To: product design
Subject: kick-off, oven wire rack

Our built-in domestic oven needs a wire rack to carry tins and dishes while hot air passes through. The cook slides it home, draws it part way out to reach the food, and lifts it out to wash it or change its level. We need 100,000 a year. One goes out with every oven, so it must be cheap, yet look bright and clean.

The cavity is fixed. Its side walls are 454 mm apart, and the closed door is 460 mm from the back wall. Each level has two guides, 429 mm apart between centre lines. A guide is two 5 mm rods, one above the other, 10 mm high in all. It is held only at its ends: at the back wall, and at the front, where it turns out to the side wall at the same height. The rear face of the turned part is 395 mm from the back wall. Levels are 60 mm apart, and racks must fit on neighbouring levels.

Targets:
- Carry 7 kg in a dish 200 mm across at up to 300 °C, with at most 10 mm of sag and no lasting set.
- Draw out at least 165 mm, then stop by itself. A 130 N pull must not force it past, even if only one side catches.
- Drawn out with 4 kg on the middle of its front half, tilt no more than 5 degrees and slide with 30 N or less.
- A dish 30 mm high or more that slides back must not drop off the rear edge.
- No clear gap in the carrying surface over 22 mm.
- Mass under 0.9 kg.
- No rust through years of washing, and no ends that scratch hands or enamel. Owners take the rack out for pyrolytic cleaning.

Our wire works will make it. Hand welding is out at this volume, and the bending machine can't feed one end of a wire past the other.

---

**What the loads ask**

The brief's 7 kg is 69 N; I size for 80 N. Drawn out, 4 kg is 40 N; I size for 50 N. For the pull against a stop I take 150 N. The steel is S355-grade wire, except in the stops. At 300 °C I count on about 240 MPa before it yields, and on the same beside a weld.

In my coordinates z points down in the oven and y points to the rear.

**Three bars in one plane**

The rack has a closed frame with thin wires lying on it from front to rear, so dishes slide along the wires and not across them. The simplest version has no other support. Each wire then spans 405 mm between the front and rear runs. A 200 mm dish stands on about nine wires, so at the brief's 69 N each takes 7.7 N. With free ends, a 2.7 mm wire would see about 300 MPa and sag 17 mm. If I leave 4 mm of the allowed sag for the end runs, the wires must grow to 3.5 mm, and the rack to about 0.96 kg. That fails on mass.

A centre bar at half depth halves the span instead. A dish that fills one span puts 80/9 = 8.9 N on a wire: 8.9 × 202.5 / 8 = 225 N·mm, over 1.93 mm³, is 117 MPa. The 2.7 mm wire stays. Twenty of them at 21.1 mm pitch leave 18.4 mm clear between wires and 18.2 mm beside the frame.

The centre bar must lie in the frame's plane, because both slide on the guides. Lapped under the frame it would stand 5 mm proud and carry the rack alone. So it butts against the frame's sides.

The frame is 450 × 410 mm over the wire. Its sides set the wire size. Drawn out, 50 N acts 100 mm ahead of the guide ends. Taking the two sides alone, 50 × 100 / 2 = 2,500 N·mm each, over 12.3 mm³ for a 5 mm wire, is 204 MPa. A 4 mm wire would see 318 MPa even at the brief's 40 N. The frame, centre bar and guard rail all use 5 mm wire, so one coil size serves them.

The centre bar takes an estimated 55 N of an 80 N dish. If its ends were free to turn on the guides, the moment would be 27.5 × (214.5 − 50) = 4,520 N·mm, or 370 MPa: too much. The frame's sides resist that turning. Fully held ends would bring the middle down to 146 MPa, with 223 MPa at the ends. But the sides twist. Even with rigid corners they hold back only 1,690 N·mm, which leaves (4,520 − 1,690) / 12.3 = 230 MPa and about 7 mm of sag. The corners give too, so the whole frame must be worked out before release; 5.5 mm wire for frame and bar would cut the stress by a quarter. The end welds count as well, so it also needs a hot load test.

**Half out without tipping**

Once the load passes the guide ends, the rear wants to rise. 50 N at 100 mm, against a hold-down 200 mm behind, needs 25 N, or 12.5 N a side. Something must run under each guide.

The rear edge also needs a rail to hold dishes. Separate hooks would add two pieces and two welds, so I let the rail do both jobs. It is a long U. Its legs pass down between the outer grid wires and the frame's sides, are welded to the inside of the rear run, and turn outward below as prongs. The gap between frame and prong is 12 mm for the 10 mm guide. The guide bears near the end of the prong's bend, so the real play is about 1.8 mm with the rack centred. That lets the rack tip by about 0.5 degrees before the prongs hold.

The rail's top is 28 mm above the wires and its underside 23 mm, so it meets a 30 mm dish squarely.

For the stops, I first think of bending down the tips of the centre bar. Between the guide's outer face and the frame's side there is only 3 mm, too little for a 5 mm wire. So each stop is a 4 mm peg on the underside of a frame side, at half depth. It reaches 15 mm down once welded, 5 mm past the guide. It meets the guide's turned end after about 188 mm of travel. To take the rack out, the cook lifts the front until the pegs clear.

At the guide's lower rod, 150 N bends the shank over 6 mm: 900 N·mm over 6.28 mm³ is 143 MPa.

**From coil to plating rack**

All pieces start as coil, which suits 100,000 racks and two million grid wires a year. The grid wires are straightened, cut to 410 mm and chamfered 0.3 mm. The frame has four bends of one radius in one plane. Since the bender can't pass the wire's ends across each other, they meet on a straight side and are butt welded and dressed flush. The weld uses up wire and leaves that side about 1 mm short, 0.13 degrees out of square. I put the seam 140 mm ahead of the centre bar, where the side bends about a third as hard as at the bar.

The centre bar is cut 442 mm long for a 440 mm opening, as each end weld upsets 1 mm. The pegs are cropped from C10C cold-heading wire and headed in one blow, which flares the foot for welding and rounds the tip.

Every joint is a resistance weld, so nothing is welded by hand. The grid wires sink about 0.4 mm into the bars. The rail's legs sink 1.5 mm into the rear run, for a larger weld against twisting.

The order follows from access:
1. Bend, weld and dress the frame.
2. Spring its sides apart by 1 mm each, lay in the centre bar and weld it.
3. Drop the 20 wires on the flat frame and weld all 60 crossings.
4. Weld on the pegs.
5. Lower the guard rail in with straight legs, weld it, then bend the prongs out over formers that set the gap. A leg with its prong already bent is 21.5 mm across and would not pass the 18.2 mm opening.
6. Deburr, check flatness, and plate.

Stainless wire would need no plating, but I expect it to cost more. I plate the finished rack with nickel, about 15 µm, under thin chrome. Plating last covers the welds and cut ends. There are no bought parts.

**Against the brief**

- Cavity: met. The widest place is over the pegs' feet, 451 mm in 454. Depth is 410 mm in 460.
- Neighbouring levels: met. The rack is 53 mm high, which leaves 7 mm.
- 7 kg at 300 °C: not shown. At 80 N I get 7 mm of sag and 230 MPa before the corners give; their share must be worked out, then the rack tested hot.
- Travel: met, about 188 mm for 165 mm.
- 130 N on one stop: to be tested. The shank sees 143 MPa at 150 N, but the C10C steel beside the weld must be proved hot.
- Tilt: to be tested. I estimate 3 to 3.5 degrees at 50 N.
- Sliding force: to be tested. With friction of 0.3, the worst place is fully out: 0.3 × (40 + 2 × 20 + 8) = 26 N.
- Dish held at the rear: met for 30 mm and higher, as the rail's top is at 28 mm.
- Gaps: met, 18.4 mm at most for 22 mm.
- Mass: met. 99 cm³ of steel is 0.78 kg, under 0.9 kg.
- Rust and bright look: to be tested by repeated heating and washing, above all at the crossings.
- Ends: chamfered or rounded; to be checked by hand after plating, and on enamel, which the wires' ends and the pegs' feet can touch.
- Cost: not costed; the wire works must price it before release.

Some weak spots stay open. With 80 N at the very front of the drawn-out rack, I expect over 5 degrees of tilt and a lasting set when hot: the two sides alone would see 80 × 200 / 2 / 12.3 = 650 MPa. Even the brief's 7 kg in the middle of the front half gives 69 × 100 / 2 / 12.3 = 280 MPa, which 5.5 mm wire would bring to 211 MPa. The buyer must say what the drawn-out rack has to carry, and whether owners can be held to 7 kg: a 12 kg roast would leave a lasting set. If the rack is half lifted and 150 N catches a peg near its tip, the shank sees 150 × 12 / 6.28 = 286 MPa and starts to yield. It must grow to 5 mm, for 147 MPa. The guard rail's two welds are twisted by every heavy dish, so sample welds must be broken regularly. A tray lower than 23 mm passes under the rail. The prong gap suits this 10 mm guide; on a single thin rod the rack would tilt further.

design.py (build123d, millimetres) builds the pieces and their assembly, and ends with product, the parts list, where each made piece names the folder of its shop programs. Its other words: joins: how the copies of a body hold; order: each copy with the way it comes from, and how far; stands: false if it is held, hung or bolted down; set: formed after fitting; part_of: the larger machine; carries: the load of its use; yearly: how many are made in a year; spec: the ratings, loads, sizes and flows of such a product.

FILE: design.py
"""Chrome-plated oven shelf of welded wire. It lies upside down: +z is downward in the oven, +y is the rear."""
from build123d import *

# Frame and centre bar: one plane, so that three bars rest evenly on the oven's guides
WIDTH = 450
DEPTH = 410
ROD_D = 5                # frame, centre bar and guard rail
CORNER_R = 15            # on the centre line, as are all bend radii
SEAM_Y = -140            # the frame's butt weld lies on a side, near the front, where the load hardly bends it
UPSET = 1                # wire that each T-weld uses up
FLARE_LENGTH = 5         # the bar's upset ends, from the middle of a frame side
FLARE_WIDTH = 10         # they spread along the side,
FLARE_HEIGHT = 4.8       # and stay inside the plane that slides

# Grid
WIRE_D = 2.7
WIRE_COUNT = 20
WIRE_PITCH = 21.1
WIRE_CHAMFER = 0.3
SET_DOWN = 0.05          # the wires sink 15% (0.4) into the bars in the weld; drawn just touching

# Pull-out stops
PEG_D = 4
PEG_REACH = 15           # from the frame, once welded
PEG_TIP_R = 1.5
PEG_FOOT_D = 6
PEG_RIM = 0.5            # the foot's edge, which the weld takes up
PEG_FLARE = 2

# Guard rail with its two anti-tilt prongs
LEG_SPAN = 412
RAIL_OFFSET = 31         # from the frame's plane
PRONG_GAP = 12           # clear between prong and frame: the oven's guide runs here, with 2 of play
GUARD_R = 10
GUARD_SET_DOWN = 1.5     # each leg sinks 30% into the rear run
COLLAR_R = 3.3           # the metal that this presses out round the weld
TIP_CHAMFER = 0.5

# The oven's two guides are 10 high (two 5 mm rods each) and run its whole depth, inboard of the pegs and outboard of the guard's legs.
# Their front ends turn out to the walls, across the pegs' path, and stop the shelf about 190 out.
GUIDE_X = 214.5

# Places
SIDE_X = (WIDTH - ROD_D) / 2
END_Y = (DEPTH - ROD_D) / 2
FRAME_Z = RAIL_OFFSET + ROD_D / 2
WIRE_Z = FRAME_Z - (ROD_D + WIRE_D) / 2 + SET_DOWN
PEG_Z = FRAME_Z + ROD_D / 2
GUARD_Y = END_Y - ROD_D + GUARD_SET_DOWN
PRONG_Z = PRONG_GAP + ROD_D
PEG_LENGTH = PEG_REACH + UPSET    # the foot sinks onto the frame by the upset; drawn just touching

# The guard's centre line, from the tip of one prong to the other
GUARD_PATH = [(-WIDTH / 2, 0, PRONG_Z), (-LEG_SPAN / 2, 0, PRONG_Z), (-LEG_SPAN / 2, 0, -RAIL_OFFSET),
              (LEG_SPAN / 2, 0, -RAIL_OFFSET), (LEG_SPAN / 2, 0, PRONG_Z), (WIDTH / 2, 0, PRONG_Z)]


def make_frame():
    """One wire, closed by a butt weld that is dressed flush."""
    with BuildPart() as frame:
        with BuildSketch(mode=Mode.PRIVATE) as outline:
            RectangleRounded(2 * SIDE_X, 2 * END_Y, CORNER_R)
        with BuildSketch(Plane((SIDE_X, SEAM_Y, 0), z_dir=(0, 1, 0))):
            Circle(ROD_D / 2)
        sweep(path=outline.wire())
    return frame.part


def make_centre_bar():
    """As welded: the T-welds upset both ends round the frame's sides."""
    with BuildPart() as bar:
        with BuildSketch(Plane.YZ):
            Circle(ROD_D / 2)
        extrude(amount=SIDE_X - FLARE_LENGTH)
        with BuildSketch(Plane.YZ.offset(SIDE_X - FLARE_LENGTH)):
            Circle(ROD_D / 2)
        with BuildSketch(Plane.YZ.offset(SIDE_X)):
            Ellipse(FLARE_WIDTH / 2, FLARE_HEIGHT / 2)
        loft()
        mirror(about=Plane.YZ)
        add(make_frame(), mode=Mode.SUBTRACT)
    return bar.part


def make_grid_wire():
    """Runs on past its end welds, to the frame's outer edge."""
    with BuildPart() as wire:
        with BuildSketch(Plane.XZ):
            Circle(WIRE_D / 2)
        extrude(amount=DEPTH / 2, both=True)
        chamfer(wire.edges().filter_by(GeomType.CIRCLE), WIRE_CHAMFER)
    return wire.part


def make_stop_peg():
    """A weld stud with a flared foot. It meets the turned end of the oven's guide."""
    with BuildPart() as peg:
        with BuildSketch(Plane.XZ):
            Polygon((0, 0), (PEG_FOOT_D / 2, 0), (PEG_FOOT_D / 2, PEG_RIM), (PEG_D / 2, PEG_RIM + PEG_FLARE),
                    (PEG_D / 2, PEG_LENGTH), (0, PEG_LENGTH), align=None)
        revolve()
        fillet(peg.edges().sort_by(Axis.Z)[-1], PEG_TIP_R)
    return peg.part


def make_guard_rail():
    """As welded and bent. The rail keeps dishes on the shelf; the prongs run under the oven's guides and keep it from tipping."""
    with BuildPart() as guard:
        with BuildLine():
            FilletPolyline(GUARD_PATH, radius=GUARD_R)
        with BuildSketch(Plane(GUARD_PATH[0], z_dir=(1, 0, 0))):
            Circle(ROD_D / 2)
        sweep()
        chamfer(guard.faces().filter_by(GeomType.PLANE).edges(), TIP_CHAMFER)
        with Locations((0, (END_Y - GUARD_Y) / 2, 0)), GridLocations(LEG_SPAN, 0, 2, 1):
            Sphere(COLLAR_R, rotation=(90, 0, 0))
        with Locations((0, -GUARD_Y, 0)):
            add(make_frame(), mode=Mode.SUBTRACT)
    return guard.part


if __name__ == "__main__":
    grid_wire = make_grid_wire()
    stop_peg = make_stop_peg()
    assembly = Compound(children=[
        Location((0, 0, FRAME_Z)) * make_frame(),  # Frame-1
        Location((0, 0, FRAME_Z)) * make_centre_bar(),  # Centre bar-1
        *[Location((x, 0, PEG_Z)) * stop_peg for x in (-SIDE_X, SIDE_X)],  # Stop peg
        Location((0, GUARD_Y, FRAME_Z)) * make_guard_rail(),  # Guard rail-1
        *[Location((0, 0, WIRE_Z)) * place * grid_wire for place in GridLocations(WIRE_PITCH, 0, WIRE_COUNT, 1)],  # Grid wire
    ])

WIRE_STEEL = "structural steel S355"
WIRES = [f"Grid wire-{n + 1}" for n in range(WIRE_COUNT)]
PEGS = ["Stop peg-1", "Stop peg-2"]

product = {
    "name": "Oven wire shelf",
    "yearly": 100000,
    "pieces": {
        "Frame": {"folder": "frame", "material": WIRE_STEEL, "finish": "chrome"},
        "Centre bar": {"folder": "centre_bar", "material": WIRE_STEEL, "finish": "chrome", "set": True},
        "Stop peg": {"folder": "stop_peg", "material": "cold-heading steel C10C", "finish": "chrome"},
        "Guard rail": {"folder": "guard_rail", "material": WIRE_STEEL, "finish": "chrome", "set": True},
        "Grid wire": {"folder": "grid_wire", "material": WIRE_STEEL, "finish": "chrome"},
    },
    # All are resistance welds: T-welds at the bar's ends and the pegs' feet, cross-wire welds elsewhere.
    # The frame is also butt welded to itself, and each wire is welded to it at both ends.
    "joins": [["Centre bar-1", "Frame-1", "weld"],
              *[[peg, "Frame-1", "weld"] for peg in PEGS],
              ["Guard rail-1", "Frame-1", "weld"],
              *[[wire, bar, "weld"] for wire in WIRES for bar in ("Frame-1", "Centre bar-1")]],
    # The frame's sides spring apart to take the bar, and the T-welder presses them home.
    # The wires drop onto the flat frame and are welded between straight electrodes.
    # The guard goes in last, with straight legs; its prongs are bent out after it is welded.
    "order": [{"put": ["Frame-1"]},
              {"put": ["Centre bar-1"], "from": [0, 0, -1], "travel": 30},
              {"put": WIRES, "from": [0, 0, -1], "travel": 30},
              {"put": PEGS, "from": [0, 0, 1], "travel": 30},
              {"put": ["Guard rail-1"], "from": [0, 0, -1], "travel": 60}],
    # Nothing is mounted: it lies loose on the oven's guides, and its three bars span free between them
    "part_of": "domestic oven",
    "stands": False,
    "carries": [{"on": WIRES, "newtons": 80, "way": [0, 0, 1]}],
    "spec": {"size": [WIDTH, DEPTH, FRAME_Z + PRONG_Z + ROD_D / 2], "grams": 780, "celsius": [0, 300],
             # The centre bar's share of a full dish, a hand's full pull against one stop,
             # the guide on one prong with the shelf drawn out, a dish against the rail
             "loads": [{"on": "Centre bar-1", "newtons": 55, "way": [0, 0, 1]},
                       {"on": "Stop peg-2", "newtons": 150, "way": [0, 1, 0], "at": [SIDE_X, 0, PEG_Z + PEG_LENGTH / 2]},
                       {"on": "Guard rail-1", "newtons": 25, "way": [0, 0, 1], "at": [GUIDE_X, GUARD_Y, FRAME_Z + PRONG_Z]},
                       {"on": "Guard rail-1", "newtons": 15, "way": [0, 1, 0], "at": [0, GUARD_Y, FRAME_Z - RAIL_OFFSET]}]},
}
